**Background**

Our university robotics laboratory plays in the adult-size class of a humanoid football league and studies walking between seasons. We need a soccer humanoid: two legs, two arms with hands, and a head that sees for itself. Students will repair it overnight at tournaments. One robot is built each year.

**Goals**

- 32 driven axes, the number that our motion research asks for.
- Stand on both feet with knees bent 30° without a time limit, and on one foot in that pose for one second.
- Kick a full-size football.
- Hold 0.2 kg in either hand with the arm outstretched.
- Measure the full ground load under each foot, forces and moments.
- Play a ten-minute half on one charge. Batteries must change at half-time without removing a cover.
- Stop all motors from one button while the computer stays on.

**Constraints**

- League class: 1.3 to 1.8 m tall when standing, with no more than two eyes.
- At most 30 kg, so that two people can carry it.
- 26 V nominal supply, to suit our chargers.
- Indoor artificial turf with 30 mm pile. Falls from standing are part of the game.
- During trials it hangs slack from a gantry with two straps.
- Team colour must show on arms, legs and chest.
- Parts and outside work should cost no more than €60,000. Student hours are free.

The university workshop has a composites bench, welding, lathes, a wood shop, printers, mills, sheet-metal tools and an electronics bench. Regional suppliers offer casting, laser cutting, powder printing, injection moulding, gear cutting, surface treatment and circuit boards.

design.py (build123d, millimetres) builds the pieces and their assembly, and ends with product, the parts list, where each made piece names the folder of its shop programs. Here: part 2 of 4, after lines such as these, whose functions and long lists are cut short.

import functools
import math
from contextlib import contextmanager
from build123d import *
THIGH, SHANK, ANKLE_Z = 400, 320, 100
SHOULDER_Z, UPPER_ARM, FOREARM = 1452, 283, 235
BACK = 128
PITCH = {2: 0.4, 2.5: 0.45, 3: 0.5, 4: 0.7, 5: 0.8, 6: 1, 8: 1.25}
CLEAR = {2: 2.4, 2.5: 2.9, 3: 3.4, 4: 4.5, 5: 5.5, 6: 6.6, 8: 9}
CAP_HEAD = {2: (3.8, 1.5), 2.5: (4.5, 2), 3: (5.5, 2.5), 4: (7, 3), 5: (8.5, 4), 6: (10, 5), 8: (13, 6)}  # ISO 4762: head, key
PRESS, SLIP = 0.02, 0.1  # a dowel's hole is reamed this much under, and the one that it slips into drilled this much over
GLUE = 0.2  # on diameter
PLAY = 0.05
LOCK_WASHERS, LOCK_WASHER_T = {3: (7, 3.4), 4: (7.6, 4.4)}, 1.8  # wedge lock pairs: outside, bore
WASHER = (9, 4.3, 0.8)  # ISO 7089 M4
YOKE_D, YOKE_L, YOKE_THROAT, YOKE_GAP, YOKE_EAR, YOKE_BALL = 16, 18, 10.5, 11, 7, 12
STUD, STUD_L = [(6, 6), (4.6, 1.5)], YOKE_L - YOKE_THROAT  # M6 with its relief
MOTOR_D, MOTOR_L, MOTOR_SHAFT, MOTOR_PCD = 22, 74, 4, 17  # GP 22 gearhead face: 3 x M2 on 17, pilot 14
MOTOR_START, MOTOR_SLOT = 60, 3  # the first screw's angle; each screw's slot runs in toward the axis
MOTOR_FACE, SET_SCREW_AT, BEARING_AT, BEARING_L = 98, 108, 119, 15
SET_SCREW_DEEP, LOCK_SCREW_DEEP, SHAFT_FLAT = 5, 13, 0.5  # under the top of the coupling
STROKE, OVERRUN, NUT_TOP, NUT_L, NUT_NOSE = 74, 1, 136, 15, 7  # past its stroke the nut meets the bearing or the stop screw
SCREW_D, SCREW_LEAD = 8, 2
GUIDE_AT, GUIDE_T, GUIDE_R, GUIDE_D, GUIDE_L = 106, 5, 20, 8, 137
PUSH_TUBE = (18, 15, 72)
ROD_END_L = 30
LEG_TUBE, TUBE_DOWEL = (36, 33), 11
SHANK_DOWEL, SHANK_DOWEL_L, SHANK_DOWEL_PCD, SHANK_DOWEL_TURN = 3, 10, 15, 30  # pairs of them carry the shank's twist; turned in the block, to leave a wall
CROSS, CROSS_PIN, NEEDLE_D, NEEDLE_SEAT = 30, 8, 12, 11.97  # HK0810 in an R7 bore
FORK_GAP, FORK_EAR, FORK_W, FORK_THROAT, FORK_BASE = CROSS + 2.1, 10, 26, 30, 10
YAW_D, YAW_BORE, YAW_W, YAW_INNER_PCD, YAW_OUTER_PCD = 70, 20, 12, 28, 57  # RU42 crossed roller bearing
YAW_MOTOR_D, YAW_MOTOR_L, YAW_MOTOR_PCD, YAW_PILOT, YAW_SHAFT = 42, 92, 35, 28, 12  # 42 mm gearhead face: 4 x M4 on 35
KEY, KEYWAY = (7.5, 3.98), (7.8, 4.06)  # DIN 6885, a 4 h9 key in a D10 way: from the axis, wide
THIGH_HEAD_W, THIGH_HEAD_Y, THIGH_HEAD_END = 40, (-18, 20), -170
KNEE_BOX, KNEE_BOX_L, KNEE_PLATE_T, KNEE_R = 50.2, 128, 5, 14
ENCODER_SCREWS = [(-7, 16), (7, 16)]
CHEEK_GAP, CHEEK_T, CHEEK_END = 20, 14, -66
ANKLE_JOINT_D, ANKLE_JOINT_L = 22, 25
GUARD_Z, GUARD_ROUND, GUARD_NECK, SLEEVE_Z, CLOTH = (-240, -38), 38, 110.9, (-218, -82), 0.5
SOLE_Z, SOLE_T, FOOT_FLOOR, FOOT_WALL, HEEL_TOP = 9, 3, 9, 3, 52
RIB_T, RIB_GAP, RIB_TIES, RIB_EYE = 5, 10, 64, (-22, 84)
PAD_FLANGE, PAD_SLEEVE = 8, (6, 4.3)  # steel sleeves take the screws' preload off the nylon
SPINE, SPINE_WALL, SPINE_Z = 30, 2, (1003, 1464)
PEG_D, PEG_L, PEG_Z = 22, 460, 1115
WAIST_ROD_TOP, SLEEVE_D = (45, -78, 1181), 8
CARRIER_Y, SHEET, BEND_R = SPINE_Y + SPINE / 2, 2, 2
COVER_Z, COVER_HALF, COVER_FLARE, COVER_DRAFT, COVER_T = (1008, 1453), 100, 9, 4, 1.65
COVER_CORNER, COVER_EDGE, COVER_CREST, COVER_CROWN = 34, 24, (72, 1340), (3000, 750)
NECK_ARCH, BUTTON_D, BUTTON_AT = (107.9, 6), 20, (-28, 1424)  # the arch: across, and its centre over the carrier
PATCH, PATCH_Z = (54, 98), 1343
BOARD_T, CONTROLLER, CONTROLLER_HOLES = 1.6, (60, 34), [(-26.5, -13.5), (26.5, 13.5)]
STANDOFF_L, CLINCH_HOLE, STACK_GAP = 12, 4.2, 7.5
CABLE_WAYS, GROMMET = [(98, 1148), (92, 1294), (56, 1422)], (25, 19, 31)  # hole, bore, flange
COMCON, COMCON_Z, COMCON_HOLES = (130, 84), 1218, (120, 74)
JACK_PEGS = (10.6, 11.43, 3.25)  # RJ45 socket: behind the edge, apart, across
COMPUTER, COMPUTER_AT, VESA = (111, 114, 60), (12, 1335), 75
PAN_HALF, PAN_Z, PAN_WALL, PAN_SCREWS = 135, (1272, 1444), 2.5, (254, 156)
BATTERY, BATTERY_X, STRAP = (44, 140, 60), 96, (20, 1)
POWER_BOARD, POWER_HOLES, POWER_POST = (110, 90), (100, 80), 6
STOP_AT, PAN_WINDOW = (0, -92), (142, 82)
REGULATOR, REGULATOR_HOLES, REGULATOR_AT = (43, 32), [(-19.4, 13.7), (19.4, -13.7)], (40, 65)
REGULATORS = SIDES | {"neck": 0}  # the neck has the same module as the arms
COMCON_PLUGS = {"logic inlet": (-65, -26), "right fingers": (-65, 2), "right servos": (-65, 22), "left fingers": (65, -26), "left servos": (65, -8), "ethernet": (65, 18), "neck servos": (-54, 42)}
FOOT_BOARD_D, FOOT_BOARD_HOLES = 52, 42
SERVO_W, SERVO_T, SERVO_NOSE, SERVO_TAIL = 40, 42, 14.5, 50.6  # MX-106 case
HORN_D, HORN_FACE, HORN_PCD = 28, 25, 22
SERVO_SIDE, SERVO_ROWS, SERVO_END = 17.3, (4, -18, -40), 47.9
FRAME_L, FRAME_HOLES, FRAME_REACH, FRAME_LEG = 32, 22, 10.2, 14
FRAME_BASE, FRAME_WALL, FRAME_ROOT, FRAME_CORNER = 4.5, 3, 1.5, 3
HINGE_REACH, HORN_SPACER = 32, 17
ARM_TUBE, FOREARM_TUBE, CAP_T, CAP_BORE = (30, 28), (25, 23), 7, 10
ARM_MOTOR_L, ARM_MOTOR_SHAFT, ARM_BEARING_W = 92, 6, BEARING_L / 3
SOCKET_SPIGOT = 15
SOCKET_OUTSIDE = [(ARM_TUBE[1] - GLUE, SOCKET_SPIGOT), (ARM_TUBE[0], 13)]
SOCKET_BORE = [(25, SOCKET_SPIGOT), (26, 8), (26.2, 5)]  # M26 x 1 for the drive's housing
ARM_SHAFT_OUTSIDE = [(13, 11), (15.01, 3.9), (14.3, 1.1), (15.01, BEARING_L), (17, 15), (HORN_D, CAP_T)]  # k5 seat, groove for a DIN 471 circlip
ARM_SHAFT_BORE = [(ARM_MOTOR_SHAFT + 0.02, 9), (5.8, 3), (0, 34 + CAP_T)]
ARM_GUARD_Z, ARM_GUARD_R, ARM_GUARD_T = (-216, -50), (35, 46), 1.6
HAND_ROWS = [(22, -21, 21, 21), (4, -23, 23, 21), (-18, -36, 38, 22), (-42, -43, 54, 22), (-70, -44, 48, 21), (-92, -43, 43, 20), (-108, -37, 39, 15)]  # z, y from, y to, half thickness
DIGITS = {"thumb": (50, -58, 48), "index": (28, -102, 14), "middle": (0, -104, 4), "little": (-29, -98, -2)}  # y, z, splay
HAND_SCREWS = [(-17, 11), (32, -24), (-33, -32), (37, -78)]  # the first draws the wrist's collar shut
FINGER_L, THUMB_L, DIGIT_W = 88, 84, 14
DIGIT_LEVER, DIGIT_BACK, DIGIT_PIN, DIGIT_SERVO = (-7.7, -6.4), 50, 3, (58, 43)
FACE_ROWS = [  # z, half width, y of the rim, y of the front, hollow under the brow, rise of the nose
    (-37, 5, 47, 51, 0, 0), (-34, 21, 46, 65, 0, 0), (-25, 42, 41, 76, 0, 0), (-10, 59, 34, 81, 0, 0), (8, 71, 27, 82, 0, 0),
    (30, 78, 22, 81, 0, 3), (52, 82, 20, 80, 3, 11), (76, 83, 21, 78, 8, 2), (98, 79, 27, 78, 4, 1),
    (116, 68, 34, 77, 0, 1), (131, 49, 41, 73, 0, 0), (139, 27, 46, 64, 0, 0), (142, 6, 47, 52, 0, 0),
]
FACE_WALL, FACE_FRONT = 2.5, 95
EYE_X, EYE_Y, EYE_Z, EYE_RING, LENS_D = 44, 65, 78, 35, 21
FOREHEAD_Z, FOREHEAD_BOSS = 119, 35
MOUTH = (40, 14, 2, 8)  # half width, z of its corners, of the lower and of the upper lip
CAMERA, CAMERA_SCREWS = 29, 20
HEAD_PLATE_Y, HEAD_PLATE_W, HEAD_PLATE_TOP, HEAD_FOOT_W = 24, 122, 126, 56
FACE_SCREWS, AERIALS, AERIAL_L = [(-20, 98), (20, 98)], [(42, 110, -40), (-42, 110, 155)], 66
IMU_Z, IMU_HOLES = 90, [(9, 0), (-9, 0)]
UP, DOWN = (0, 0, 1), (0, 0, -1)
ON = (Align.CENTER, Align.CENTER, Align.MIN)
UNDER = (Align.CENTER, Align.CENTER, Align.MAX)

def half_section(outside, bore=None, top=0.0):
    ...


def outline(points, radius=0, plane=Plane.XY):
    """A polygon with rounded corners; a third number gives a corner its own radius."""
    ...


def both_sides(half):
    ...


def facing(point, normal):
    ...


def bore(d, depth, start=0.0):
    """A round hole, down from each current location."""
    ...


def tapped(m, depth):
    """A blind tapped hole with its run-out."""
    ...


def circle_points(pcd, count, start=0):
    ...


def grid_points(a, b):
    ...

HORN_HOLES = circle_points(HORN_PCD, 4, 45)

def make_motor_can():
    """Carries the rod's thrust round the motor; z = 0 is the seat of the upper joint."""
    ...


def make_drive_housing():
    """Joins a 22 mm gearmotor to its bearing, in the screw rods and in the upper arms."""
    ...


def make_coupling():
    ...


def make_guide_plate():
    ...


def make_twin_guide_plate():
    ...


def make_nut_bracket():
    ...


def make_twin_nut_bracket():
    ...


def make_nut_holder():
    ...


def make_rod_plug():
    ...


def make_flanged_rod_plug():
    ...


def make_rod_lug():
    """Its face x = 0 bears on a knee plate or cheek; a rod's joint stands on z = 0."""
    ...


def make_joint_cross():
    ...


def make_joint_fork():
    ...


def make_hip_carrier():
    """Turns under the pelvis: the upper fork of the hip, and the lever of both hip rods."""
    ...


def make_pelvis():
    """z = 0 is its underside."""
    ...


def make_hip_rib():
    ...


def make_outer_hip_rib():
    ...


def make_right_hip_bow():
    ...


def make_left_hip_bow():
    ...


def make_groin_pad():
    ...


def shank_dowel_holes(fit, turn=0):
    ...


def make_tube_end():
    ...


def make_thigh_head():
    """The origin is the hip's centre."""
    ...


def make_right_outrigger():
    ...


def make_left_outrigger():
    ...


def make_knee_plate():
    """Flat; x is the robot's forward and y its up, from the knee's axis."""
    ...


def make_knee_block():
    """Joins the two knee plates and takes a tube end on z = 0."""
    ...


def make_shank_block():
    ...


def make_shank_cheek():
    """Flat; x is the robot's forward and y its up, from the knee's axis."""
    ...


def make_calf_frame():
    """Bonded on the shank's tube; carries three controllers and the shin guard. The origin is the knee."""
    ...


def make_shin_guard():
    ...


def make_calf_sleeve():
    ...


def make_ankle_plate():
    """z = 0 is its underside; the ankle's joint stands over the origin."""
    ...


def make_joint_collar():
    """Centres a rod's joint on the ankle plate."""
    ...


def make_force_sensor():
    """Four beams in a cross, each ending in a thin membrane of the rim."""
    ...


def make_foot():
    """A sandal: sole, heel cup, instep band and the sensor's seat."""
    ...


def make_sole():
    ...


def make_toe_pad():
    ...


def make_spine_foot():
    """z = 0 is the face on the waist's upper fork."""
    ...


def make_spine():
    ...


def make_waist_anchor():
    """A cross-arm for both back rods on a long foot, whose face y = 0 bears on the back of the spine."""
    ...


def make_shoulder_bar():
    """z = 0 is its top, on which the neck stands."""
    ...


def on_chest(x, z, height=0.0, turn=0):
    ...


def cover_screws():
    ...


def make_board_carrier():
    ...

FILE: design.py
@functools.cache
def chest_form(inset):
    """The cover's face, inset from its outside, in the carrier's frame. It runs on past the belly."""
    (low, high), slope = COVER_Z, math.tan(math.radians(COVER_FLARE))
    half = COVER_HALF - inset / math.cos(math.radians(COVER_FLARE))
    plan = both_sides([(half - 40 * slope, low - 40, 0), (half + (high - inset - low) * slope, high - inset, COVER_CORNER - inset)])
    along, across = COVER_CROWN
    with BuildPart() as form:
        extrude(outline(plan), 110, taper=COVER_DRAFT)
        centre = Vector(0, COVER_CREST[1], COVER_CREST[0] - CARRIER_Y - along - across)
        with BuildSketch(Plane(Pos(centre) * Rot(9, 0, 0) * Location(Plane.XZ))):
            with Locations((0, along)):
                Circle(across - inset)
        revolve(axis=Axis(centre, (-1, 0, 0)), revolution_arc=14, mode=Mode.INTERSECT)
        fillet([e for e in form.edges() if e.bounding_box().min.Z > 20 and e.center().Y > low], COVER_EDGE - inset)
    return form.part


def make_chest_cover():
    with BuildPart() as cover:
        add(chest_form(0))
        split(bisect_by=Plane.XZ.offset(-COVER_Z[0]), keep=Keep.BOTTOM)
        add(chest_form(COVER_T), mode=Mode.SUBTRACT)
        with Locations(facing((0, COVER_Z[1], NECK_ARCH[1]), (0, 1, 0))):
            bore(NECK_ARCH[0], 20, start=2)
        with Locations(on_chest(*BUTTON_AT, 110)):  # a finger reaches the computer's button
            bore(BUTTON_D, 40)
        with Locations(*cover_screws()):
            bore(CLEAR[3], 3, start=1)
    return cover.part


def make_chest_patch():
    """Curved across the chest; z = 0 is its back at the crest."""
    r = COVER_CROWN[1]
    with BuildPart() as patch:
        with BuildSketch(Plane.XZ):
            with BuildLine():
                sweep_angle = math.degrees(PATCH[0] / r)
                CenterArc((0, -r), r + CLOTH / 2, 90 - sweep_angle / 2, sweep_angle)
            trace(line_width=CLOTH)
        extrude(amount=PATCH[1] / 2, both=True)
    return patch.part


PAN_DEEP, PAN_L = BACK + CARRIER_Y, PAN_Z[1] - PAN_Z[0]
BATTERY_SEAT = PAN_WALL + 4


def regulator_place(side):
    """For an arm above the supply board, or with no side for the neck, below it."""
    return Pos(-side * REGULATOR_AT[0], REGULATOR_AT[1] if side else -REGULATOR_AT[1], PAN_WALL + POWER_POST)


def make_battery_pan():
    with BuildPart() as pan:
        with BuildSketch():
            RectangleRounded(2 * PAN_HALF, PAN_L, 10)
        extrude(amount=PAN_DEEP)
        chamfer(pan.faces().sort_by(Axis.Z)[0].edges(), 2)
        with BuildSketch(Plane.XY.offset(PAN_WALL)):
            RectangleRounded(2 * (PAN_HALF - PAN_WALL), PAN_L - 2 * PAN_WALL, 10 - PAN_WALL)
        extrude(amount=PAN_DEEP, mode=Mode.SUBTRACT)
        with Locations(*[(x, y, PAN_DEEP) for x, y in grid_points(*PAN_SCREWS)]):
            Cylinder(6.5, PAN_DEEP - 1, align=UNDER)
            bore(4, 9)  # M3 inserts
        with Locations((0, 0, PAN_DEEP)):
            Box(SPINE + 30, PAN_L, SPINE + 5, align=UNDER, mode=Mode.SUBTRACT)  # spine with its screws, cables and air
        for side in (1, -1):
            with BuildSketch(Plane.YZ.offset(side * PAN_HALF)):  # the pack slides out sideways
                with Locations((0, BATTERY_SEAT - 1)):
                    RectangleRounded(*PAN_WINDOW, 1.5, align=(Align.CENTER, Align.MIN))
            extrude(amount=PAN_WALL, both=True, mode=Mode.SUBTRACT)
            with Locations((side * BATTERY_X, 0, PAN_WALL)):
                Box(BATTERY[0], BATTERY[1], BATTERY_SEAT - PAN_WALL, align=ON)
                Box(BATTERY[0], STRAP[0] + 2, 2, align=ON, mode=Mode.SUBTRACT)  # the strap passes under the seat
                with Locations(*[(0, s * (BATTERY[1] / 2 + 1.8)) for s in (1, -1)]):
                    Box(BATTERY[0] - 10, 3, 24, align=ON)
        with Locations(*[regulator_place(side) * Pos(hole) for side in REGULATORS.values() for hole in REGULATOR_HOLES]):
            Cylinder(2.75, POWER_POST, align=UNDER)
            bore(1.7, POWER_POST)
        with Locations(*[(x, y, PAN_WALL + POWER_POST) for x, y in grid_points(*POWER_HOLES)]):
            Cylinder(4, POWER_POST, align=UNDER)
            bore(4, 7)  # M3 inserts
        with Locations(facing((-STOP_AT[0], PAN_L / 2, BACK + STOP_AT[1]), (0, 1, 0))):
            bore(16.2, PAN_WALL)
    return pan.part


def strap_loop():
    return BATTERY[0] + 0.2, BATTERY[2] + 2.1


# ================================================================ boards, bare
def board(size, holes, d):
    with BuildPart() as bare:
        with BuildSketch():
            RectangleRounded(*size, 2)
            with Locations(*holes):
                Circle(d / 2, mode=Mode.SUBTRACT)
        extrude(amount=BOARD_T)
    return bare.part


def make_controller_logic_board():
    return board(CONTROLLER, CONTROLLER_HOLES, 2.7)


def make_controller_power_board():
    return board(CONTROLLER, CONTROLLER_HOLES, 2.7)


def make_communication_board():
    (x, y), (behind, apart, d) = COMCON_PLUGS["ethernet"], JACK_PEGS
    with BuildPart() as bare:
        add(board(COMCON, grid_points(*COMCON_HOLES), 2.7))
        with Locations(*[(x - behind, y + s * apart / 2) for s in (1, -1)]):
            Hole(d / 2)
    return bare.part


def make_supply_board():
    return board(POWER_BOARD, grid_points(*POWER_HOLES), 3.2)


def make_foot_sensor_board():
    with BuildPart() as bare:
        Cylinder(FOOT_BOARD_D / 2, BOARD_T, align=ON)
        with Locations(*circle_points(FOOT_BOARD_HOLES, 2)):
            Hole(1.2)
    return bare.part


# ================================================================ arms and neck
def channel(inner, leg, width):
    """Bent sheet: the base's outside lies on z = 0, the legs stand up at both ends of x."""
    half = inner / 2
    section = both_sides([(half + SHEET, 0, BEND_R + SHEET), (half + SHEET, leg, 0), (half, leg, 0), (half, SHEET, BEND_R)])
    with BuildPart() as bent:
        extrude(outline(section, plane=Plane.XZ), width / 2, both=True)
        with Locations(*[(x, y, SHEET) for x, y in HORN_HOLES]):
            bore(CLEAR[2.5], SHEET)
        with Locations((0, 0, SHEET)):
            bore(10, SHEET)
    return bent.part


def make_servo_frame():
    """Grips a servo by its side or by its end; at the shoulder its base carries the whole arm."""
    half = SERVO_T / 2
    section = both_sides([(half + FRAME_WALL, 0), (half + FRAME_WALL, FRAME_LEG), (half, FRAME_LEG), (half, FRAME_BASE, FRAME_ROOT)])
    with BuildPart() as frame:
        extrude(outline(section, plane=Plane.XZ), FRAME_L / 2, both=True)
        fillet(frame.edges().filter_by(Axis.X).group_by(Axis.Z)[-1], FRAME_CORNER)
        with Locations((0, 0, FRAME_BASE)):
            bore(9, FRAME_BASE)
            with Locations(*HORN_HOLES):
                bore(CLEAR[2.5], FRAME_BASE)
        with Locations(*[facing((SERVO_T, s * FRAME_HOLES / 2, FRAME_REACH), (1, 0, 0)) for s in (1, -1)]):
            bore(CLEAR[2.5], 2 * SERVO_T)
    return frame.part


def make_hinge_bracket():
    """Spans a servo from horn to idler."""
    with BuildPart() as bracket:
        add(channel(2 * HORN_FACE, HINGE_REACH + HORN_D / 2, HORN_D))
        fillet(bracket.edges().filter_by(Axis.X).group_by(Axis.Z)[-1], HORN_D / 2 - 0.5)
        with Locations(Pos(2 * HORN_FACE, 0, HINGE_REACH) * Rot(0, 90, 0)):
            bore(10, 4 * HORN_FACE)
            with Locations(*HORN_HOLES):
                bore(CLEAR[2.5], 4 * HORN_FACE)
    return bracket.part


SPACER_OUTSIDE, SPACER_BORE = [(HORN_D, HORN_SPACER)], [(12, HORN_SPACER)]


def make_horn_spacer():
    with BuildPart() as spacer:
        revolve(half_section(SPACER_OUTSIDE, SPACER_BORE), Axis.Z)
        with Locations(*HORN_HOLES):
            bore(CLEAR[2.5], HORN_SPACER)
    return spacer.part


def cap_steps(tube):
    return [(max(tube[0], HORN_D), CAP_T), (tube[1] - GLUE, 18)], [(CAP_BORE, CAP_T + 5), (tube[1] - 4, 13)]


def tube_cap(tube):
    with BuildPart() as cap:
        revolve(half_section(*cap_steps(tube)), Axis.Z)
        with Locations(*HORN_HOLES):
            tapped(2.5, 5)
    return cap.part


def make_upper_arm_cap():
    return tube_cap(ARM_TUBE)


def make_forearm_cap():
    return tube_cap(FOREARM_TUBE)


def make_arm_socket():
    """Bonded in the upper arm; the drive screws into it from below. z = 0 is the tube's end."""
    with BuildPart() as end:
        revolve(half_section(SOCKET_OUTSIDE, SOCKET_BORE, top=SOCKET_SPIGOT), Axis.Z)
    return end.part


def make_arm_shaft():
    hub, length = ARM_SHAFT_OUTSIDE[0][0] / 2, sum(step[1] for step in ARM_SHAFT_OUTSIDE)
    with BuildPart() as shaft:
        revolve(half_section(ARM_SHAFT_OUTSIDE, ARM_SHAFT_BORE), Axis.Z)
        with Locations(facing((hub, 0, -SET_SCREW_DEEP), (1, 0, 0))):
            bore(4, hub)
        with Locations(*[facing((x, y, -length), DOWN) for x, y in HORN_HOLES]):
            bore(2.5, CAP_T)
    return shaft.part


def arm_cone(inset, wall):
    (low, high), (narrow, wide) = ARM_GUARD_Z, ARM_GUARD_R
    return outline([(wide - inset, high), (narrow - inset, low), (narrow - inset - wall, low), (wide - inset - wall, high)], plane=Plane.XZ)


def make_arm_guard():
    """Carries the sleeve; the origin is the shoulder's roll axis."""
    hub, top = ARM_TUBE[0] / 2 + GLUE / 2, ARM_GUARD_Z[1] - 20
    with BuildPart() as guard:
        with BuildSketch(Plane.XY.offset(top)):
            Circle(hub + 2)
            with PolarLocations(ARM_GUARD_R[1] / 2, 3, 90):
                Rectangle(ARM_GUARD_R[1], 2)
            Circle(hub, mode=Mode.SUBTRACT)
        extrude(amount=-90)
        revolve(arm_cone(ARM_GUARD_T / 2, ARM_GUARD_R[0] - 2), Axis.Z, mode=Mode.INTERSECT)
        revolve(arm_cone(0, ARM_GUARD_T), Axis.Z)
    return guard.part


def make_arm_sleeve():
    with BuildPart() as cloth:
        revolve(arm_cone(-CLOTH - PLAY, CLOTH), Axis.Z)
    return cloth.part


# ================================================================ hands
def digit_place(name):
    y, z, splay = DIGITS[name]
    return Pos(0, y, z) * Rot(splay, 0, 0)


@functools.cache
def hand_body():
    """z = 0 is the end of the forearm's tube; the thumb lies toward +y."""
    with BuildPart() as palm:
        for z, y0, y1, half in HAND_ROWS:
            with BuildSketch(Plane.XY.offset(z)):
                with Locations((0, (y0 + y1) / 2)):
                    RectangleRounded(2 * half, y1 - y0, min(half - 1, 14))
        loft()
        for name in DIGITS:
            with Locations(digit_place(name) * Rot(90, 0, 0)):
                Cylinder(9, DIGIT_W + 12)  # knuckle
        for name in DIGITS:
            with Locations(digit_place(name)):
                with Locations((0, 0, 11)):
                    Box(60, DIGIT_W + 0.6, 40, align=UNDER, mode=Mode.SUBTRACT)
                with Locations((0, 0, DIGIT_BACK - 3)):
                    Box(33, 16, DIGIT_BACK - 8, align=UNDER, mode=Mode.SUBTRACT)  # the linear servo
                with Locations((0, 0, DIGIT_BACK)):
                    Box(12, 4.4, 10, mode=Mode.SUBTRACT)
                    Cylinder(DIGIT_PIN / 2 + 0.02, 10.2, rotation=(90, 0, 0), mode=Mode.SUBTRACT)
                Cylinder(DIGIT_PIN / 2 + 0.02, 24.2, rotation=(90, 0, 0), mode=Mode.SUBTRACT)
        with Locations((0, 0, HAND_ROWS[0][0])):
            bore(FOREARM_TUBE[0], HAND_ROWS[0][0])
            bore(20, HAND_ROWS[0][0] + 18)
        with Locations((11, -4, -10), (-11, -4, -10)):
            Box(8, 48, 50, align=UNDER, mode=Mode.SUBTRACT)  # the servos' leads
        with Locations(*[Pos(30, y, z) * Rot(0, 90, 0) for y, z in HAND_SCREWS]):
            bore(CLEAR[3], 30)
            bore(6.2, 22)
        with Locations(*[Pos(0, y, z) * Rot(0, 90, 0) for y, z in HAND_SCREWS]):
            bore(4, 11)  # M3 inserts
        with Locations(Pos(0, *HAND_SCREWS[0]) * Rot(0, 90, 0)):
            bore(4, 30)
    return palm.part


def make_hand_shell():
    with BuildPart() as shell:
        add(hand_body())
        with Locations((0, 0, -0.5)):
            Box(60, 200, 200, align=(Align.MIN, Align.CENTER, Align.MAX), mode=Mode.INTERSECT)
    return shell.part


def make_hand_counter_shell():
    with BuildPart() as shell:
        add(hand_body())
        Box(60, 200, 200, align=(Align.MIN, Align.CENTER, Align.MAX), mode=Mode.SUBTRACT)
        Box(1, 30, 30, align=(Align.MIN, Align.MAX, Align.MIN), mode=Mode.SUBTRACT)  # the collar's slit
    return shell.part


def digit(length):
    """Turns about y at the origin, points down z and closes toward -x."""
    joints = [(0, 0, 7.5), (0, -0.42 * length, 7), (-2, -0.72 * length, 6.5), (-7, 6 - length, 6)]
    with BuildPart() as finger:
        with BuildSketch(Plane.XZ):
            for (x0, z0, _), (x1, z1, r) in zip(joints, joints[1:]):
                with Locations(((x0 + x1) / 2, (z0 + z1) / 2)):
                    SlotCenterToCenter(math.hypot(x1 - x0, z1 - z0), 2 * r - 1, rotation=math.degrees(math.atan2(z1 - z0, x1 - x0)))
        extrude(amount=DIGIT_W / 2 - 0.5, both=True)
        fillet(finger.edges().filter_by(Axis.Y, reverse=True), 3)
        for x, z, r in joints[:3]:
            with Locations(Pos(x, 0, z) * Rot(90, 0, 0)):
                Cylinder(r, DIGIT_W)
        with Locations(Pos(DIGIT_LEVER[0], 0, DIGIT_LEVER[1]) * Rot(90, 0, 0)):
            Cylinder(4, DIGIT_W)
        extrude(outline([(-20, 12), (-3, 12), (-3, -2), (3, -6), (3, -13), (-20, -13)], plane=Plane.XZ), 2.2, both=True, mode=Mode.SUBTRACT)  # the servo's rod
        with Locations(Rot(90, 0, 0)):
            Hole(DIGIT_PIN / 2 + 0.1)
        with Locations(Pos(DIGIT_LEVER[0], 0, DIGIT_LEVER[1]) * Rot(90, 0, 0)):
            Hole((DIGIT_PIN + GLUE) / 2)
    return finger.part


def make_finger():
    return digit(FINGER_L)


def make_thumb():
    return digit(THUMB_L)


# ================================================================ head; the origin is the tilt axis
HEAD_SEAT = SERVO_END + FRAME_REACH


def head_plate_holes():
    """x, z and diameter of each hole in the upright plate."""
    holes = [(s * EYE_X + x, EYE_Z + y, CLEAR[3]) for s in (1, -1) for x, y in grid_points(CAMERA_SCREWS, CAMERA_SCREWS)[::3]]
    holes += [(s * EYE_X, EYE_Z, 12) for s in (1, -1)] + [(x, z, CLEAR[3]) for x, z in FACE_SCREWS] + [(x, z, 6.4) for x, z, _ in AERIALS]
    return holes + [(0, FOREHEAD_Z, CLEAR[3]), (0, IMU_Z, 7)] + [(x, IMU_Z, CLEAR[2.5]) for x, _ in IMU_HOLES]


def head_plate_edge():
    half, neck, start = HEAD_PLATE_W / 2, HEAD_FOOT_W / 2, HEAD_SEAT + SHEET + BEND_R
    return both_sides([(neck, start, 0), (neck, start + 2, 1), (half, start + 2, 4), (half, 100, 10), (half - 18, HEAD_PLATE_TOP, 10)])


def make_camera_bracket():
    front, top = HEAD_PLATE_Y, HEAD_SEAT + SHEET
    with BuildPart() as bracket:
        foot = [(-16, HEAD_SEAT, 0), (front, HEAD_SEAT, BEND_R + SHEET), (front, top + BEND_R + 1, 0), (front - SHEET, top + BEND_R + 1, 0), (front - SHEET, top, BEND_R), (-16, top, 0)]
        extrude(outline(foot, plane=Plane.YZ), HEAD_FOOT_W / 2, both=True)
        extrude(outline(head_plate_edge(), plane=Plane.XZ.offset(-front)), SHEET)
        with Locations(*[(x, y, top) for x, y in HORN_HOLES]):
            bore(CLEAR[2.5], SHEET)
        for x, z, d in head_plate_holes():
            with Locations(facing((x, front, z), (0, 1, 0))):
                bore(d, SHEET)
    return bracket.part


def face_form(wall):
    """The mask, lofted from chin to crown; with a wall, the room behind it."""
    low, high, wide = FACE_ROWS[0][0], FACE_ROWS[-1][0], max(row[1] for row in FACE_ROWS)
    with BuildPart() as mask:
        for z, half, rim, front, hollow, nose in FACE_ROWS:
            w, deep, y = half * (1 - wall / wide), front - rim, rim - wall
            cheek = [(w, y), (0.93 * w, y + 0.55 * deep), (0.76 * w, y + 0.8 * deep - hollow / 4), (0.5 * w, y + 0.95 * deep - hollow), (0.22 * w, y + deep + (nose - hollow) / 3), (0, y + deep + nose)]
            with BuildSketch(Plane.XY.offset(z + 1.2 * wall * (low + high - 2 * z) / (high - low))):
                with BuildLine():
                    skin = Spline(*both_sides(cheek))
                    Polyline(skin @ 1, *[(-w, y - 12), (w, y - 12)] * (wall > 0), skin @ 0)
                make_face()
        loft()
    return mask.part


def make_face_shell():
    half, corner, lower, upper = MOUTH
    eyes = [facing((s * EYE_X, EYE_Y, EYE_Z), (0, 1, 0)) for s in (1, -1)]
    with BuildPart() as inside:
        add(face_form(FACE_WALL))
        with Locations(*[eye * Pos(0, 0, -5) for eye in eyes]):
            Cylinder(EYE_RING / 2 + 2.5, 30, align=ON, mode=Mode.SUBTRACT)
        with Locations(*[facing((x, HEAD_PLATE_Y, z), (0, 1, 0)) for x, z in [*FACE_SCREWS, (0, FOREHEAD_Z)]]):
            Cylinder(6.5, 70, align=ON, mode=Mode.SUBTRACT)
    with BuildPart() as shell:
        add(face_form(0))
        with Locations(*[facing((x, HEAD_PLATE_Y, z), (0, 1, 0)) for x, z in [*FACE_SCREWS, (0, FOREHEAD_Z)]]):
            Cylinder(6, 25, align=ON)
        add(inside.part, mode=Mode.SUBTRACT)
        with Locations(*eyes):
            bore(EYE_RING + GLUE, 3, start=20)
            bore(LENS_D + 4, 8)
        with BuildSketch(Plane.XZ.offset(-FACE_FRONT)):  # the mouth
            with BuildLine():
                ThreePointArc((-half, corner), (0, lower), (half, corner))
                ThreePointArc((-half, corner), (0, upper), (half, corner))
            make_face()
        extrude(amount=35, mode=Mode.SUBTRACT)
        with Locations(*[facing((x, HEAD_PLATE_Y, z), (0, -1, 0)) for x, z in FACE_SCREWS]):
            bore(4, 9)  # M3 inserts
        with Locations(facing((0, FACE_FRONT, FOREHEAD_Z), (0, 1, 0))):
            bore(CLEAR[3], FACE_FRONT - HEAD_PLATE_Y)
            bore(10, FACE_FRONT - HEAD_PLATE_Y - FOREHEAD_BOSS)
    return shell.part


EYE_OUTSIDE, EYE_BORE = [(EYE_RING, 5)], [(LENS_D + 1, 5)]


def make_eye_ring():
    with BuildPart() as ring:
        revolve(half_section(EYE_OUTSIDE, EYE_BORE), Axis.Z)
    return ring.part


# ================================================================ bought parts
def ring(outer, inner, length):
    with BuildPart() as tube:
        Cylinder(outer / 2, length, align=ON)
        if inner:
            Hole(inner / 2)
    return tube.part


def socket(key, depth, z):
    with BuildSketch(Plane.XY.offset(z)) as hexagon:
        RegularPolygon(key / 2, 6, major_radius=False)
    extrude(hexagon.sketch, -depth, mode=Mode.SUBTRACT)


def cap_screw(m, length):
    head, key = CAP_HEAD[m]
    with BuildPart() as screw:
        Cylinder(head / 2, m, align=ON)
        Cylinder(m / 2, length, align=UNDER)
        socket(key, 0.55 * m, m)
    return screw.part


def button_screw(m, length):
    head, high, key = {2.5: (4.7, 1.35, 1.5), 3: (5.7, 1.65, 2), 4: (7.6, 2.2, 2.5)}[m]
    with BuildPart() as screw:
        Cone(head / 2, key * 0.75, high, align=ON)
        Cylinder(m / 2, length, align=UNDER)
        socket(key, 0.6 * high, high)
    return screw.part


def tapping_screw(d, length):
    with BuildPart() as screw:
        Cylinder(0.95 * d, 0.8 * d, align=ON)
        Cylinder(d / 2, length, align=UNDER)
        with Locations((0, 0, 0.8 * d)):
            Box(d, 0.25 * d, 0.8 * d, mode=Mode.SUBTRACT)
            Box(0.25 * d, d, 0.8 * d, mode=Mode.SUBTRACT)
    return screw.part


def set_screw(m, length):
    with BuildPart() as screw:
        Cylinder(m / 2, length, align=UNDER)
        socket(m / 2, 0.4 * m, 0)
    return screw.part


def stop_screw():
    with BuildPart() as screw:
        add(button_screw(4, 6))
        Cylinder(4.7, 0.7, align=ON)
    return screw.part


def shoulder_screw():
    """ISO 7379, 6 x 10 with M5; z = 0 is the end of its shoulder."""
    with BuildPart() as screw:
        head = [(0, 14.5), (4.6, 14.5), (5, 14.1), (5, 10), (2.82, 10), (2.82, 8), (3, 8), (3, 0.18), (2.82, 0)]
        revolve(outline(head + [(1.93, 0), (1.93, -2.4), (2.5, -2.4), (2.5, -9.02), (2.02, -9.5), (0, -9.5)], plane=Plane.XZ), Axis.Z)
        socket(3, 2.4, 14.5)
    return screw.part


def clinch_nut():
    with BuildPart() as nut:
        Cylinder(3.15, 1.5, align=ON)
        Cylinder(CLINCH_HOLE / 2, 0.9, align=UNDER)
        Hole(1.5)
    return nut.part


def grommet():
    hole, inside, flange = GROMMET
    with BuildPart() as rubber:
        revolve(half_section([(flange, 2), (hole, SHEET), (hole + 1.5, 2)], [(inside, SHEET + 4)], top=SHEET + 2), Axis.Z)
    return rubber.part


def collar_bush():
    """z = 0 is under its collar."""
    length = SHEET + CAP_T + 6
    with BuildPart() as rubber:
        revolve(half_section([(13, 1.2), (CAP_BORE + 0.2, length)], [(7, length + 1.2)], top=1.2), Axis.Z)
    return rubber.part


def regulator():
    with BuildPart() as module:
        add(board(REGULATOR, REGULATOR_HOLES, 2.3))
        Box(REGULATOR[0] - 4, 20, 11, align=ON)
    return module.part


def hex_nut(m, flats, high):
    with BuildPart() as nut:
        with BuildSketch():
            RegularPolygon(flats / 2, 6, major_radius=False)
            Circle(m / 2, mode=Mode.SUBTRACT)
        extrude(amount=high)
    return nut.part


def dowel(d, length):
    with BuildPart() as pin:
        Cylinder(d / 2, length, align=ON)
        chamfer(pin.edges().filter_by(GeomType.CIRCLE), 0.1 * d)
    return pin.part


def insert(m, length):
    with BuildPart() as brass:
        Cylinder((m + 1) / 2, length, align=UNDER)
        Hole(m / 2)
    return brass.part


def circlip(outer, inner, thick):
    with BuildPart() as clip:
        add(ring(outer, inner, thick))
        Box(outer, 4, 3 * thick, align=(Align.MIN, Align.CENTER, Align.CENTER), mode=Mode.SUBTRACT)
    return clip.part


def bearing_ring(outer, inner, track, length=BEARING_L):
    # One ring of a bearing; the balls are drawn as a ridge on the inner ring
    with BuildPart() as race:
        add(ring(outer, inner, length))
        with Locations((0, 0, 1)):
            Cylinder(track / 2, length - 2, align=ON, mode=Mode.SUBTRACT if track < outer else Mode.ADD)
        Hole(inner / 2)
    return race.part


def yoke(d, length, throat, gap, ear, m, seat):
    """Half of a universal joint: ears on x, the hub down z."""
    with BuildPart() as fork:
        with BuildSketch(Plane.YZ):
            Circle(ear / 2)
            Polygon((-ear / 2, 0), (-ear / 2 - 0.8, -throat), (ear / 2 + 0.8, -throat), (ear / 2, 0), align=None)
        extrude(amount=d / 2, both=True)
        Box(gap, d, 2 * throat, mode=Mode.SUBTRACT)
        with Locations((0, 0, -throat)):
            Cylinder(d / 2, length - throat, align=UNDER)
            bore(m, length)
        Cylinder(d / 2, 2 * length, mode=Mode.INTERSECT)
        if seat:
            Sphere(seat / 2, rotation=(0, 90, 0), mode=Mode.SUBTRACT)
        with Locations(*[facing((s * d / 2, 0, 0), (s, 0, 0)) for s in (1, -1)]):
            bore(0.6 * ear + PLAY, 0.7 if seat else d / 2)
    return fork.part


def rod_joint_yoke():
    return yoke(YOKE_D, YOKE_L, YOKE_THROAT, YOKE_GAP, YOKE_EAR, 6, YOKE_BALL + PLAY)


def rod_joint_centre():
    with BuildPart() as half:
        add(yoke(YOKE_D, YOKE_L, YOKE_THROAT, YOKE_GAP, YOKE_EAR, 6, YOKE_BALL - 0.6))
        Sphere(YOKE_BALL / 2, rotation=(0, 90, 0))
    return half.part


def ankle_yoke():
    with BuildPart() as fork:
        add(yoke(ANKLE_JOINT_D, ANKLE_JOINT_L, 13.5, 14.1, 10, 8, 0))
        with Locations(Pos(0, 0, -ANKLE_JOINT_L) * Rot(180, 0, 0)):
            shank_dowel_holes(-PRESS)
    return fork.part


def ankle_cross():
    with BuildPart() as cross:
        Box(14, 14, 10)
        Cylinder(3, ANKLE_JOINT_D - 1, rotation=(90, 0, 0))
        Cylinder(3, ANKLE_JOINT_D - 1, rotation=(0, 90, 0))
    return cross.part


def gearmotor(d, length, pilot, shaft, holes, m, motor_d=MOTOR_D, motor_l=48):
    """z = 0 is the gearhead's face; the shaft points down."""
    gear = length - motor_l - 1
    with BuildPart() as case:
        Cylinder(d / 2, gear, align=ON)
        with Locations((0, 0, gear)):
            Cylinder(motor_d / 2 - 0.4, 1, align=ON)
        with Locations((0, 0, gear + 1)):
            Cylinder(motor_d / 2, motor_l, align=ON)
        Cylinder(pilot / 2 - 0.01, 2, align=UNDER)
        with Locations(Pos(0, 0, -2) * Rot(180, 0, 0)):
            bore(shaft + PLAY, 8)
            bore(shaft + 3, 6, start=-4)
        with Locations(*[facing((x, y, 0), DOWN) for x, y in holes]):
            bore(m, 2 * m)
    return case.part


def motor_shaft(d, length):
    with BuildPart() as shaft:
        Cylinder(d / 2, length, align=UNDER)
        Cylinder(d / 2, 5, align=ON)
        with Locations((0, 0, 3)):
            Cylinder(d / 2 + 1.4, 1.9)
        if d < YAW_SHAFT:
            with Locations((d / 2 - SHAFT_FLAT, 0, -5)):
                Box(1, d, length, align=(Align.MIN, Align.CENTER, Align.MAX), mode=Mode.SUBTRACT)  # flat
        else:
            with Locations((0, 0, 1 - length)):
                Box(*KEY, 18, align=(Align.MIN, Align.CENTER, Align.MIN))  # key
    return shaft.part


SCREW_L = NUT_TOP + STROKE + OVERRUN + NUT_L + NUT_NOSE - BEARING_AT - BEARING_L


def ball_screw():
    """z = 0 is the shoulder under its bearing."""
    # Its ball track is not drawn
    with BuildPart() as screw:
        Cylinder(SCREW_D / 2, SCREW_L, align=UNDER)
        Cylinder(3, BEARING_L + 5.5, align=ON)
        with Locations(facing((0, 0, -SCREW_L), DOWN)):
            bore(4, 8)
    return screw.part


def ball_nut():
    with BuildPart() as nut:
        Cylinder(8, NUT_L, align=UNDER)
        Cylinder(7, NUT_L + NUT_NOSE, align=UNDER)
        bore(SCREW_D + 0.1, NUT_L + NUT_NOSE)
    return nut.part


def rod_end_eye():
    with BuildPart() as eye:
        Cylinder(9, 6.75, rotation=(0, 90, 0))
        with Locations((0, 0, ROD_END_L)):
            Cylinder(5, ROD_END_L - 7.7, align=UNDER)
            extrude(outline(circle_points(12.7, 6), plane=Plane.XY.offset(ROD_END_L)), -5)
            bore(6, 12)
        Sphere(6.38, mode=Mode.SUBTRACT)
    return eye.part


def rod_end_ball():
    with BuildPart() as ball:
        Sphere(6.35)
        Box(9, 13, 13, mode=Mode.INTERSECT)
        Cylinder(3, 9, rotation=(0, 90, 0), mode=Mode.SUBTRACT)
    return ball.part


def yaw_ring(outer):
    track, row, mid = 20.75, 3.4, YAW_W / 2
    if outer:
        section = [(track + 0.25, 0), (YAW_D / 2, 0), (YAW_D / 2, YAW_W), (track + 0.25, YAW_W), (track + 0.25, mid + row - 0.2), (track + row + PLAY, mid), (track + 0.25, mid - row + 0.2)]
    else:
        section = [(YAW_BORE / 2, 0), (track - 0.25, 0), (track - 0.25, mid - row), (track, mid - row), (track + row, mid), (track, mid + row), (track - 0.25, mid + row), (track - 0.25, YAW_W), (YAW_BORE / 2, YAW_W)]
    with BuildPart() as race:
        revolve(outline(section, plane=Plane.XZ), Axis.Z)
        with Locations(*[facing((x, y, 0), DOWN) for x, y in (circle_points(YAW_OUTER_PCD, 6) if outer else circle_points(YAW_INNER_PCD, 6, 30))]):
            bore(CLEAR[3] if outer else 3, YAW_W)
            if outer:
                bore(6.5, 3.3)
    return race.part


def flanged_bush():
    with BuildPart() as bush:
        Cylinder(7.5, 1, align=UNDER)
        Cylinder(5, 4.5, align=ON)
        Hole(4.02)
    return bush.part


def knee_encoder():
    with BuildPart() as case:
        extrude(outline(both_sides([(11, 20), (11, -11)]), 5), 8)
        with Locations(Rot(180, 0, 0)):
            bore(11, 5)
        with Locations(*ENCODER_SCREWS):
            Hole(CLEAR[2.5] / 2)
    return case.part


def cleat():
    with BuildPart() as stud:
        with Locations((0, 0, -SOLE_Z - SOLE_T)):
            Cone(5.5, 8, SOLE_Z + SOLE_T, align=ON)
        Cylinder(2.5, FOOT_FLOOR + 8, align=ON)
    return stud.part


def servo_holes():
    rows = [(s * SERVO_SIDE, y) for s in (1, -1) for y in SERVO_ROWS]
    return rows + [(s * FRAME_HOLES / 2, -SERVO_END) for s in (1, -1)]


def servo_case():
    """The output lies on z; the case runs down y."""
    with BuildPart() as case:
        extrude(outline(both_sides([(SERVO_W / 2, SERVO_NOSE, 6), (SERVO_W / 2, -SERVO_TAIL, 3)])), SERVO_T / 2, both=True)
        with Locations(*[(s * SERVO_W / 2, -20, 0) for s in (1, -1)]):
            Box(4, 52, 26, mode=Mode.SUBTRACT)  # between the flanges lie the bus sockets
        Hole(4 + PLAY / 2)
        Cylinder(7, 6, mode=Mode.SUBTRACT)
        with Locations(*[facing((x, y, s * SERVO_T / 2), (0, 0, s)) for s in (1, -1) for x, y in servo_holes()]):
            bore(2.5, 6)
    return case.part


def servo_output(faces):
    with BuildPart() as output:
        Cylinder(4, SERVO_T - 1)
        Cylinder(6.9, 5.9)
        for s in faces:
            with Locations(facing((0, 0, s * HORN_FACE), (0, 0, s))):
                Cylinder(HORN_D / 2, HORN_FACE - SERVO_T / 2 - 0.2, align=UNDER)
                Cylinder(4, 6, align=UNDER)
                bore(5, 1)
                with Locations(*HORN_HOLES):
                    bore(2.5, HORN_FACE - SERVO_T / 2)
    return output.part


def linear_servo_case():
    """Pinned at the origin; its rod leaves down z."""
    with BuildPart() as case:
        with Locations((4, 0, -4.5)):
            Box(21.5, 15, 32, align=UNDER)
        Cylinder(3.5, 4, rotation=(90, 0, 0))
        Box(7, 4, 5, align=UNDER)
        Cylinder(DIGIT_PIN / 2 + PLAY, 4, rotation=(90, 0, 0), mode=Mode.SUBTRACT)
        with Locations((0, 0, -7)):
            Box(5.1, 4.1, 30, align=UNDER, mode=Mode.SUBTRACT)
    return case.part


def linear_servo_rod():
    with BuildPart() as rod:
        Box(5, 4, 34, align=ON)
        Cylinder(2.8, 4, rotation=(90, 0, 0))
        Cylinder(DIGIT_PIN / 2 + PLAY, 4, rotation=(90, 0, 0), mode=Mode.SUBTRACT)
    return rod.part


def camera():
    """z = 0 is its back."""
    reach = EYE_Y + 1 - HEAD_PLATE_Y
    with BuildPart() as unit:
        Box(CAMERA, CAMERA, 24, align=ON)
        Cylinder(LENS_D / 2, reach, align=ON)
        with Locations((0, 0, reach)):
            bore(LENS_D - 4, 1)
        with Locations(*[facing((x, y, 0), DOWN) for x, y in grid_points(CAMERA_SCREWS, CAMERA_SCREWS)]):
            bore(3, 5)
    return unit.part


def aerial():
    """Its socket stands through the plate; the whip is folded square, along x."""
    with BuildPart() as whip:
        Cylinder(3, SHEET + 6, align=UNDER)
        Cylinder(5, 34, align=ON)
        with Locations(Pos(0, 0, 29) * Rot(0, 90, 0)):
            Cone(3.5, 3, AERIAL_L, align=ON)
    return whip.part


def box(size, radius, holes=(), m=3, depth=6):
    with BuildPart() as unit:
        with BuildSketch():
            RectangleRounded(size[0], size[1], radius)
        extrude(amount=size[2])
        for x, y in holes:
            with Locations(facing((x, y, 0), DOWN)):
                bore(m, depth)
    return unit.part


def computer():
    with BuildPart() as case:
        add(box(COMPUTER, 8, grid_points(VESA, VESA)))
        fillet(case.faces().sort_by(Axis.Z)[-1].edges(), 3)
        with Locations(*[(s * COMPUTER[0] / 2, 8 * k, 38) for s in (1, -1) for k in range(-4, 5)]):
            Box(3, 4, 24, mode=Mode.SUBTRACT)  # vents
    return case.part


def battery_strap():
    wide, high = strap_loop()
    with BuildPart() as loop:
        Box(wide + 2 * STRAP[1], STRAP[0], high + 2 * STRAP[1])
        Box(wide, STRAP[0], high, mode=Mode.SUBTRACT)
    return loop.part


def stop_button():
    with BuildPart() as button:
        Cylinder(10, 13, align=ON)
        with Locations((0, 0, 13)):
            Cylinder(15, 14, align=ON)
        fillet(button.faces().sort_by(Axis.Z)[-1].edges(), 5)
        Cylinder(8, 28, align=UNDER)
    return button.part


def eye_bolt():
    with BuildPart() as bolt:
        Cylinder(2.5, 10, align=UNDER)
        Cylinder(6, 4, align=ON)
        with Locations(Pos(0, 0, 13) * Rot(90, 0, 0)):
            Torus(8.5, 2.5)
    return bolt.part


# ================================================================ the pieces
PIECES, SHAPES = {}, {}
ALLOY, BRIGHT, NYLON = "aluminium 7075-T6", "aluminium", "PA12"


def thread(male, d, start, end, pitch=None, at=(0, 0)):
    return {"male": male, "d": d, "pitch": pitch or PITCH[d], "from": [*at, start], "to": [*at, end]}


def made(name, shape, material, finish, **more):
    PIECES[name], SHAPES[name] = {"folder": shape.__name__[5:], "material": material, "finish": finish, **more}, shape

def bought(name, sold_as, shape, *sizes, **more):
    PIECES[name], SHAPES[name] = {"bought": sold_as, **more}, functools.partial(shape, *sizes)
    return name


# Screws are class 10.9, and all threads in metal take thread-locker, which is not among the joins
def cap(m, length):
    return bought(f"Cap screw M{m}x{length}", f"ISO4762 M{m}x{length}", cap_screw, m, length, finish="zinc steel")


def button(m, length):
    return bought(f"Button screw M{m}x{length}", f"ISO7380 M{m}x{length}", button_screw, m, length, finish="zinc steel")


def tapping(d, length):
    return bought(f"Tapping screw {d}x{length}", f"TAPPING {d}x{length}", tapping_screw, d, length)


def grub(m, length):
    return bought(f"Set screw M{m}x{length}", f"ISO4026 M{m}x{length}", set_screw, m, length)


def nut(m):
    flats, high = {2.5: (5, 2), 3: (5.5, 2.4), 5: (8, 4.7), 6: (10, 5.2)}[m]
    return bought(f"Nut M{m}", f"ISO4032 M{m}", hex_nut, m, flats, high)


def lock_washer(m):
    outer, inner = LOCK_WASHERS[m]
    sold_as = f"wedge lock washer pair for M{m}, DIN 25201-4, {inner} x {outer} x {LOCK_WASHER_T}"
    return bought(f"Lock washer M{m}", sold_as, ring, outer, inner, LOCK_WASHER_T, material="steel", finish="zinc steel", grams=0.4)


def pin(d, length):
    return bought(f"Dowel {d}x{length}", f"ISO2338 {d}x{length}", dowel, d, length)


def brass(m, length):
    return bought(f"Insert M{m}", f"INSERT M{m}x{length}", insert, m, length)


def carbon(name, outer, inner, length):
    sold_as = f"carbon fibre tube {outer} x {inner}, cut to {length:g}"
    grams = round(math.pi / 4 * (outer**2 - inner**2) * length * 1.55e-3, 1)
    bought(name, sold_as, ring, outer, inner, length, material="carbon fibre", finish="#161618 plastic", grams=grams)


def steel(grams, finish="bright steel"):
    return {"material": "bearing steel", "finish": finish, "grams": grams}


BLACK, ANODISED, BLUE, CLEAR_SHEET = "#1b1b1d plastic", "black anodised", "#2c4aa8 fabric", "clear"
made("Motor can", make_motor_can, ALLOY, ANODISED, threads=[thread(True, 6, STUD_L, STUD[1][1]), thread(False, 26, -88, -80, 1)])
made("Drive housing", make_drive_housing, ALLOY, ANODISED, threads=[thread(True, 26, 0, -6, 1)])
made("Arm socket", make_arm_socket, ALLOY, BRIGHT, threads=[thread(False, 26, -8, 0, 1)])
made("Coupling", make_coupling, "stainless steel 303", "stainless steel")
made("Guide plate", make_guide_plate, "acetal (POM)", BLACK)
made("Twin guide plate", make_twin_guide_plate, "acetal (POM)", BLACK)
made("Nut bracket", make_nut_bracket, "acrylic", CLEAR_SHEET)
made("Twin nut bracket", make_twin_nut_bracket, "acrylic", CLEAR_SHEET)
for name, shape in {
    "Nut holder": make_nut_holder, "Rod plug": make_rod_plug, "Flanged rod plug": make_flanged_rod_plug, "Rod lug": make_rod_lug,
    "Joint cross": make_joint_cross, "Joint fork": make_joint_fork, "Hip carrier": make_hip_carrier, "Pelvis": make_pelvis,
    "Tube end": make_tube_end, "Thigh head": make_thigh_head, "Right outrigger": make_right_outrigger, "Left outrigger": make_left_outrigger,
    "Knee plate": make_knee_plate, "Knee block": make_knee_block, "Shank block": make_shank_block, "Shank cheek": make_shank_cheek,
    "Ankle plate": make_ankle_plate, "Joint collar": make_joint_collar, "Force sensor": make_force_sensor,
    "Spine foot": make_spine_foot, "Waist anchor": make_waist_anchor, "Shoulder bar": make_shoulder_bar,
    "Horn spacer": make_horn_spacer, "Upper arm cap": make_upper_arm_cap, "Forearm cap": make_forearm_cap,
    "Arm shaft": make_arm_shaft,
}.items():
    made(name, shape, ALLOY, BRIGHT)
made("Hip rib", make_hip_rib, "aluminium 6061-T6", BRIGHT)
made("Outer hip rib", make_outer_hip_rib, "aluminium 6061-T6", BRIGHT)
made("Eye ring", make_eye_ring, NYLON, "white plastic")
made("Spine", make_spine, "aluminium 6063-T6", ANODISED)
made("Board carrier", make_board_carrier, "aluminium 5052-H32", ANODISED)
made("Servo frame", make_servo_frame, ALLOY, ANODISED)
made("Hinge bracket", make_hinge_bracket, "aluminium 5052-H32", BRIGHT)
made("Camera bracket", make_camera_bracket, "aluminium 5052-H32", ANODISED)
for name, shape in {
    "Right hip bow": make_right_hip_bow, "Left hip bow": make_left_hip_bow, "Groin pad": make_groin_pad, "Calf frame": make_calf_frame,
    "Foot": make_foot, "Battery pan": make_battery_pan, "Hand shell": make_hand_shell, "Hand counter shell": make_hand_counter_shell,
    "Finger": make_finger, "Thumb": make_thumb, "Arm guard": make_arm_guard,
}.items():
    made(name, shape, NYLON, BLACK)
made("Face shell", make_face_shell, NYLON, "#a4aba8 plastic")
made("Chest cover", make_chest_cover, "PETG", CLEAR_SHEET)
made("Shin guard", make_shin_guard, "PETG", CLEAR_SHEET)
made("Calf sleeve", make_calf_sleeve, "fabric", BLUE)
made("Arm sleeve", make_arm_sleeve, "fabric", BLUE)
made("Chest patch", make_chest_patch, "PET", "#2c4aa8 plastic")
made("Sole", make_sole, "rubber", "black rubber")
made("Toe pad", make_toe_pad, "rubber", "#3a3c3a rubber")
for name, shape in {
    "Controller logic board": make_controller_logic_board, "Controller power board": make_controller_power_board,
    "Communication board": make_communication_board, "Supply board": make_supply_board, "Foot sensor board": make_foot_sensor_board,
}.items():
    made(name, shape, "FR4", "green plastic")

ROD_MOTOR = "brushless planetary gear motor 22 mm, 18 V 90 W, 3.81:1, with Hall sensors and encoder"
ARM_MOTOR = "brushless planetary gear motor 22 mm, 18 V 90 W, 157:1, 6 mm shaft, with Hall sensors and encoder"
HIP_MOTOR = "flat brushless planetary gear motor 42 mm, 24 V 80 W, 156:1, with Hall sensors and encoder"
MOTOR_HOLES, YAW_MOTOR_HOLES = circle_points(MOTOR_PCD, 3, MOTOR_START), circle_points(YAW_MOTOR_PCD, 4, 45)
for name, sold_as, length, shaft_d, grams in (("Rod", ROD_MOTOR, MOTOR_L, MOTOR_SHAFT, 178), ("Arm", ARM_MOTOR, ARM_MOTOR_L, ARM_MOTOR_SHAFT, 217)):
    bought(f"{name} gearmotor", sold_as, gearmotor, MOTOR_D, length, 14, shaft_d, MOTOR_HOLES, 2, material="steel", finish="blackened steel", grams=grams, threads=[thread(False, 2, 0, 4, at=at) for at in MOTOR_HOLES])
    bought(f"{name} motor shaft", sold_as, motor_shaft, shaft_d, 12.5, **steel(shaft_d - 2))
bought("Hip gearmotor", HIP_MOTOR, gearmotor, YAW_MOTOR_D, YAW_MOTOR_L, YAW_PILOT, YAW_SHAFT, YAW_MOTOR_HOLES, 4, YAW_MOTOR_D, 26, material="steel", finish="blackened steel", grams=570, threads=[thread(False, 4, 0, 8, at=at) for at in YAW_MOTOR_HOLES])
bought("Hip motor shaft", HIP_MOTOR, motor_shaft, YAW_SHAFT, 25, **steel(28))
BALL_SCREW = f"ball screw and nut {SCREW_D} x {SCREW_LEAD}, thread {SCREW_L} long, nut with M14 x 1 nose, 3.8 kN static"
bought("Ball screw", BALL_SCREW, ball_screw, **steel(40), threads=[thread(True, 6, BEARING_L + 5.5, BEARING_L - 1, 0.75), thread(False, 4, -SCREW_L, 8 - SCREW_L)])
bought("Stop screw", "flanged button screw M4 x 6, 10.9", stop_screw, material="alloy steel", finish="zinc steel", grams=1.2, threads=[thread(True, 4, -6, 0)])
bought("Ball nut", BALL_SCREW, ball_nut, **steel(18, "grey steel"), threads=[thread(True, 14, -NUT_L - NUT_NOSE, -NUT_L, 1)])
SCREW_BEARING, ARM_BEARING = "axial angular contact ball bearing ZKLN0624, 6 x 24 x 15", "ball bearing 6802, 15 x 24 x 5"
bought("Screw bearing outer ring", SCREW_BEARING, bearing_ring, 24, 15, 18.05, **steel(20))
bought("Screw bearing inner ring", SCREW_BEARING, bearing_ring, 12, 6, 18, **steel(11))
bought("Arm bearing outer ring", ARM_BEARING, bearing_ring, 24, 20, 21.55, ARM_BEARING_W, **steel(4))
bought("Arm bearing inner ring", ARM_BEARING, bearing_ring, 18, 15, 21.5, ARM_BEARING_W, **steel(3.5))
bought("Outer bearing spacer", "ground steel spacer ring 21 x 23.9 x 5", ring, 23.9, 21, ARM_BEARING_W, **steel(4))
bought("Inner bearing spacer", "ground steel spacer ring 15.1 x 17.5 x 5", ring, 17.5, 15.1, ARM_BEARING_W, **steel(2.4))
YAW_BEARING = "bolted crossed roller bearing 20 x 70 x 12, static 8.35 kN"
bought("Hip bearing outer ring", YAW_BEARING, yaw_ring, True, **steel(205))
bought("Hip bearing inner ring", YAW_BEARING, yaw_ring, False, **steel(85), threads=[thread(False, 3, 0, YAW_W, at=at) for at in circle_points(YAW_INNER_PCD, 6, 30)])
ROD_JOINT, ANKLE_JOINT = "universal joint 16 x 36 with ball centre, hubs tapped M6", "universal joint 22 x 50, hubs tapped M8 and reamed for two 3 mm dowels"
for name, shape, grams in (("Rod joint yoke", rod_joint_yoke, 12), ("Rod joint centre", rod_joint_centre, 19)):
    bought(name, ROD_JOINT, shape, **steel(grams), threads=[thread(False, 6, -YOKE_L, -YOKE_THROAT)])
bought("Ankle yoke", ANKLE_JOINT, ankle_yoke, **steel(38), threads=[thread(False, 8, -ANKLE_JOINT_L, -13.5)])
bought("Ankle cross", ANKLE_JOINT, ankle_cross, **steel(18))
ROD_END = "spherical rod end SI 6, shank tapped M6, 6 mm bore, 6.8 kN"
bought("Rod end", ROD_END, rod_end_eye, material="zinc steel", finish="zinc steel", grams=19.6, threads=[thread(False, 6, ROD_END_L, ROD_END_L - 12)])
bought("Rod end ball", ROD_END, rod_end_ball, **steel(5.4, "chrome"))
bought("Rod end spacer", "steel spacer sleeve 6 x 9 x 5.4", ring, 9, 6.1, 5.4, **steel(1.5))
bought("Bore circlip", "bore circlip DIN 472 24 x 1.2, groove 25.2 x 1.3", circlip, 25.2, 20, 1.2, material="spring steel", finish="blackened steel", grams=1.4, flexible=True)
bought("Shaft circlip", "shaft circlip DIN 471 15 x 1, groove 14.3 x 1.1", circlip, 18.7, 14.3, 1, material="spring steel", finish="blackened steel", grams=0.7, flexible=True)
bought("Shoulder screw", "shoulder screw 6 x 10, M5, ISO 7379, 12.9, black oxide", shoulder_screw, material="alloy steel 12.9", finish="blackened steel", grams=5.9, threads=[thread(True, 5, -2.4, -9.5)])
bought("Clinch nut", "CLINCH M3", clinch_nut)
bought("Needle bearing", "drawn cup needle bearing HK0810, 8 x 12 x 10", ring, NEEDLE_D, CROSS_PIN + 0.02, FORK_EAR, **steel(3))
bought("Thrust washer", "bronze thrust washer 8 x 18 x 1", ring, 18, CROSS_PIN + 0.2, 1, material="bronze", finish="bronze", grams=1.8)
bought("Knee bush", "PTFE-lined bronze collar bush, 8 bore, 10 outside, 5.5 long, collar 15", flanged_bush, material="bronze", finish="bronze", grams=1.9)
bought("Joint pin", "hardened dowel pin ISO 8734 8 x 20", dowel, CROSS_PIN, 20, **steel(7.8))
bought("Lever pin", "hardened dowel pin ISO 8734 6 x 45", dowel, 6, 45, **steel(10))
bought("Shank dowel", f"hardened dowel pin ISO 8734 {SHANK_DOWEL} x {SHANK_DOWEL_L}", dowel, SHANK_DOWEL, SHANK_DOWEL_L, **steel(0.55))
bought("Knee encoder", "magnetic angle encoder 3.3 V, 12 bit, on axis", knee_encoder, material="ABS", finish=BLACK, grams=7)
bought("Encoder magnet", "MAGNET 6x2.5", ring, 6, 0, 2.5)
bought("Cleat", "football stud 12 mm, M5", cleat, material="PA6", finish=BLACK, grams=4, threads=[thread(True, 5, FOOT_FLOOR + 8, 0)])
bought("Strain gauges", "strain gauge half bridge 350 ohm, 4 x 3", box, (4, 3, 0.2), 0.2, material="polyimide", finish="copper", grams=0.01)
bought("Cable bush", "rubber cable bush with collar, 7 bore, for a 10 hole", collar_bush, material="rubber", finish="black rubber", grams=0.9)
bought("Grommet", "push-in rubber grommet with snap lip, 19 bore, for a 25 hole in 2 mm sheet", grommet, material="rubber", finish="black rubber", grams=2.3)
bought("Spine sleeve", f"aluminium round spacer M5 x {SPINE - SPINE_WALL}, plain, outside {SLEEVE_D}", ring, SLEEVE_D, 5.3, SPINE - SPINE_WALL, material="aluminium", finish=BRIGHT, grams=2.1)
bought("Pad sleeve", f"steel compression limiter sleeve {PAD_SLEEVE[1]} x {PAD_SLEEVE[0]} x {PAD_FLANGE}", ring, *PAD_SLEEVE, PAD_FLANGE, material="steel", finish="zinc steel", grams=0.9)
bought("Washer M4", "ISO7089 M4", ring, *WASHER)
bought("Rib spacer", f"aluminium round spacer M5 x {RIB_GAP}, plain, outside 10", ring, 10, 5.3, RIB_GAP, material="aluminium", finish=BRIGHT, grams=1.8)
bought("Board spacer", f"nylon round spacer M2.5 x {STACK_GAP}, plain, outside 4.5", ring, 4.5, 2.7, STACK_GAP, material="PA6", finish="white plastic", grams=0.1)
bought("Standoff", f"STANDOFF M2.5x{STANDOFF_L}", ring, CLINCH_HOLE, 2.5, STANDOFF_L)
carbon("Push tube", *PUSH_TUBE)
carbon("Guide rod", GUIDE_D, 6, GUIDE_L)
THIGH_TUBE_L, SHANK_TUBE_L = THIGH - KNEE_BOX_L + THIGH_HEAD_END - 8, SHANK + CHEEK_END - ANKLE_JOINT_L - 8
ARM_HOUSING_Z = HEAD_SEAT + sum(step[1] for step in ARM_SHAFT_OUTSIDE) + 5 - UPPER_ARM
ARM_TUBE_L, FOREARM_TUBE_L = round(-HINGE_REACH - CAP_T - ARM_HOUSING_Z, 1), FOREARM - HINGE_REACH - CAP_T
carbon("Thigh tube", *LEG_TUBE, THIGH_TUBE_L)
carbon("Shank tube", *LEG_TUBE, SHANK_TUBE_L)
carbon("Upper arm tube", *ARM_TUBE, ARM_TUBE_L)
carbon("Forearm tube", *FOREARM_TUBE, FOREARM_TUBE_L)
carbon("Side pegs", PEG_D, 19, PEG_L)
SERVO, LINEAR_SERVO = "bus servo MX-106, 12 V 5.2 A, 8.4 N m, 225:1, RS-485", "micro linear servo with CAN, 12 V 0.3 A, 20 mm stroke, 50 N"
bought("Servo", SERVO, servo_case, material="PA6-GF30", finish=BLACK, grams=141, threads=[thread(False, 2.5, s * SERVO_T / 2, s * (SERVO_T / 2 - 6), at=at) for s in (1, -1) for at in servo_holes()])
for name, faces in (("Servo horn", (1,)), ("Servo horn and idler", (1, -1))):
    bought(name, SERVO, servo_output, faces, material="aluminium", finish=BRIGHT, grams=12, threads=[thread(False, 2.5, s * HORN_FACE, s * (SERVO_T / 2 + 0.2), at=at) for s in faces for at in HORN_HOLES])
bought("Linear servo", LINEAR_SERVO, linear_servo_case, material="PA6-GF30", finish=BLACK, grams=13)
bought("Linear servo rod", LINEAR_SERVO, linear_servo_rod, material="acetal", finish=BLACK, grams=2)
bought("Camera", "USB camera 1280 x 1024, 5 V, with 1.8 mm lens", camera, material="aluminium", finish="#0c0c0e plastic", grams=48, threads=[thread(False, 3, 0, 5, at=at) for at in grid_points(CAMERA_SCREWS, CAMERA_SCREWS)])
bought("Aerial", "folding Wi-Fi aerial with bulkhead socket", aerial, material="ABS", finish=BLACK, grams=11, threads=[thread(True, 6, -SHEET - 6, 0, 0.75)])
bought("Aerial nut", "ISO4035 M6x0.75", hex_nut, 6, 10, 3.2)
bought("Inertial unit", "inertial sensor module 5 V, USB", board, (24, 14), IMU_HOLES, 2.7, material="FR4", finish="green plastic", grams=3)
bought("Computer", "mini PC Brix, 19 V 65 W, VESA 75", computer, material="aluminium", finish="#101012 plastic", grams=690, threads=[thread(False, 3, 0, 6, at=at) for at in grid_points(VESA, VESA)])
bought("Battery", "lithium polymer pack 7S 25.9 V 4 Ah 80C, with protection and thermistor", box, BATTERY, 3, material="lithium polymer", finish="#2a2c30 plastic", grams=740)
bought("Arm regulator", "step-down converter module, up to 40 V in, 12 V 15 A out", regulator, material="FR4", finish="green plastic", grams=16)
bought("Battery strap", "hook-and-loop strap 20 mm", battery_strap, material="fabric", finish="black fabric", grams=5)
bought("Stop button", "latching mushroom stop switch for a 16 mm hole, opening contact, 30 V 3 A", stop_button, material="PC", finish="red plastic", grams=20, threads=[thread(True, 16, -12, 0, 1)])
bought("Stop button nut", "panel nut M16 x 1", hex_nut, 16, 19, 4, material="PA6", finish=BLACK, grams=1, threads=[thread(False, 16, 0, 4, 1)])
bought("Lifting eye", "eye bolt M5, 40 kg, stainless A2", eye_bolt, material="stainless steel", finish="stainless steel", grams=13, threads=[thread(True, 5, -10, 0)])
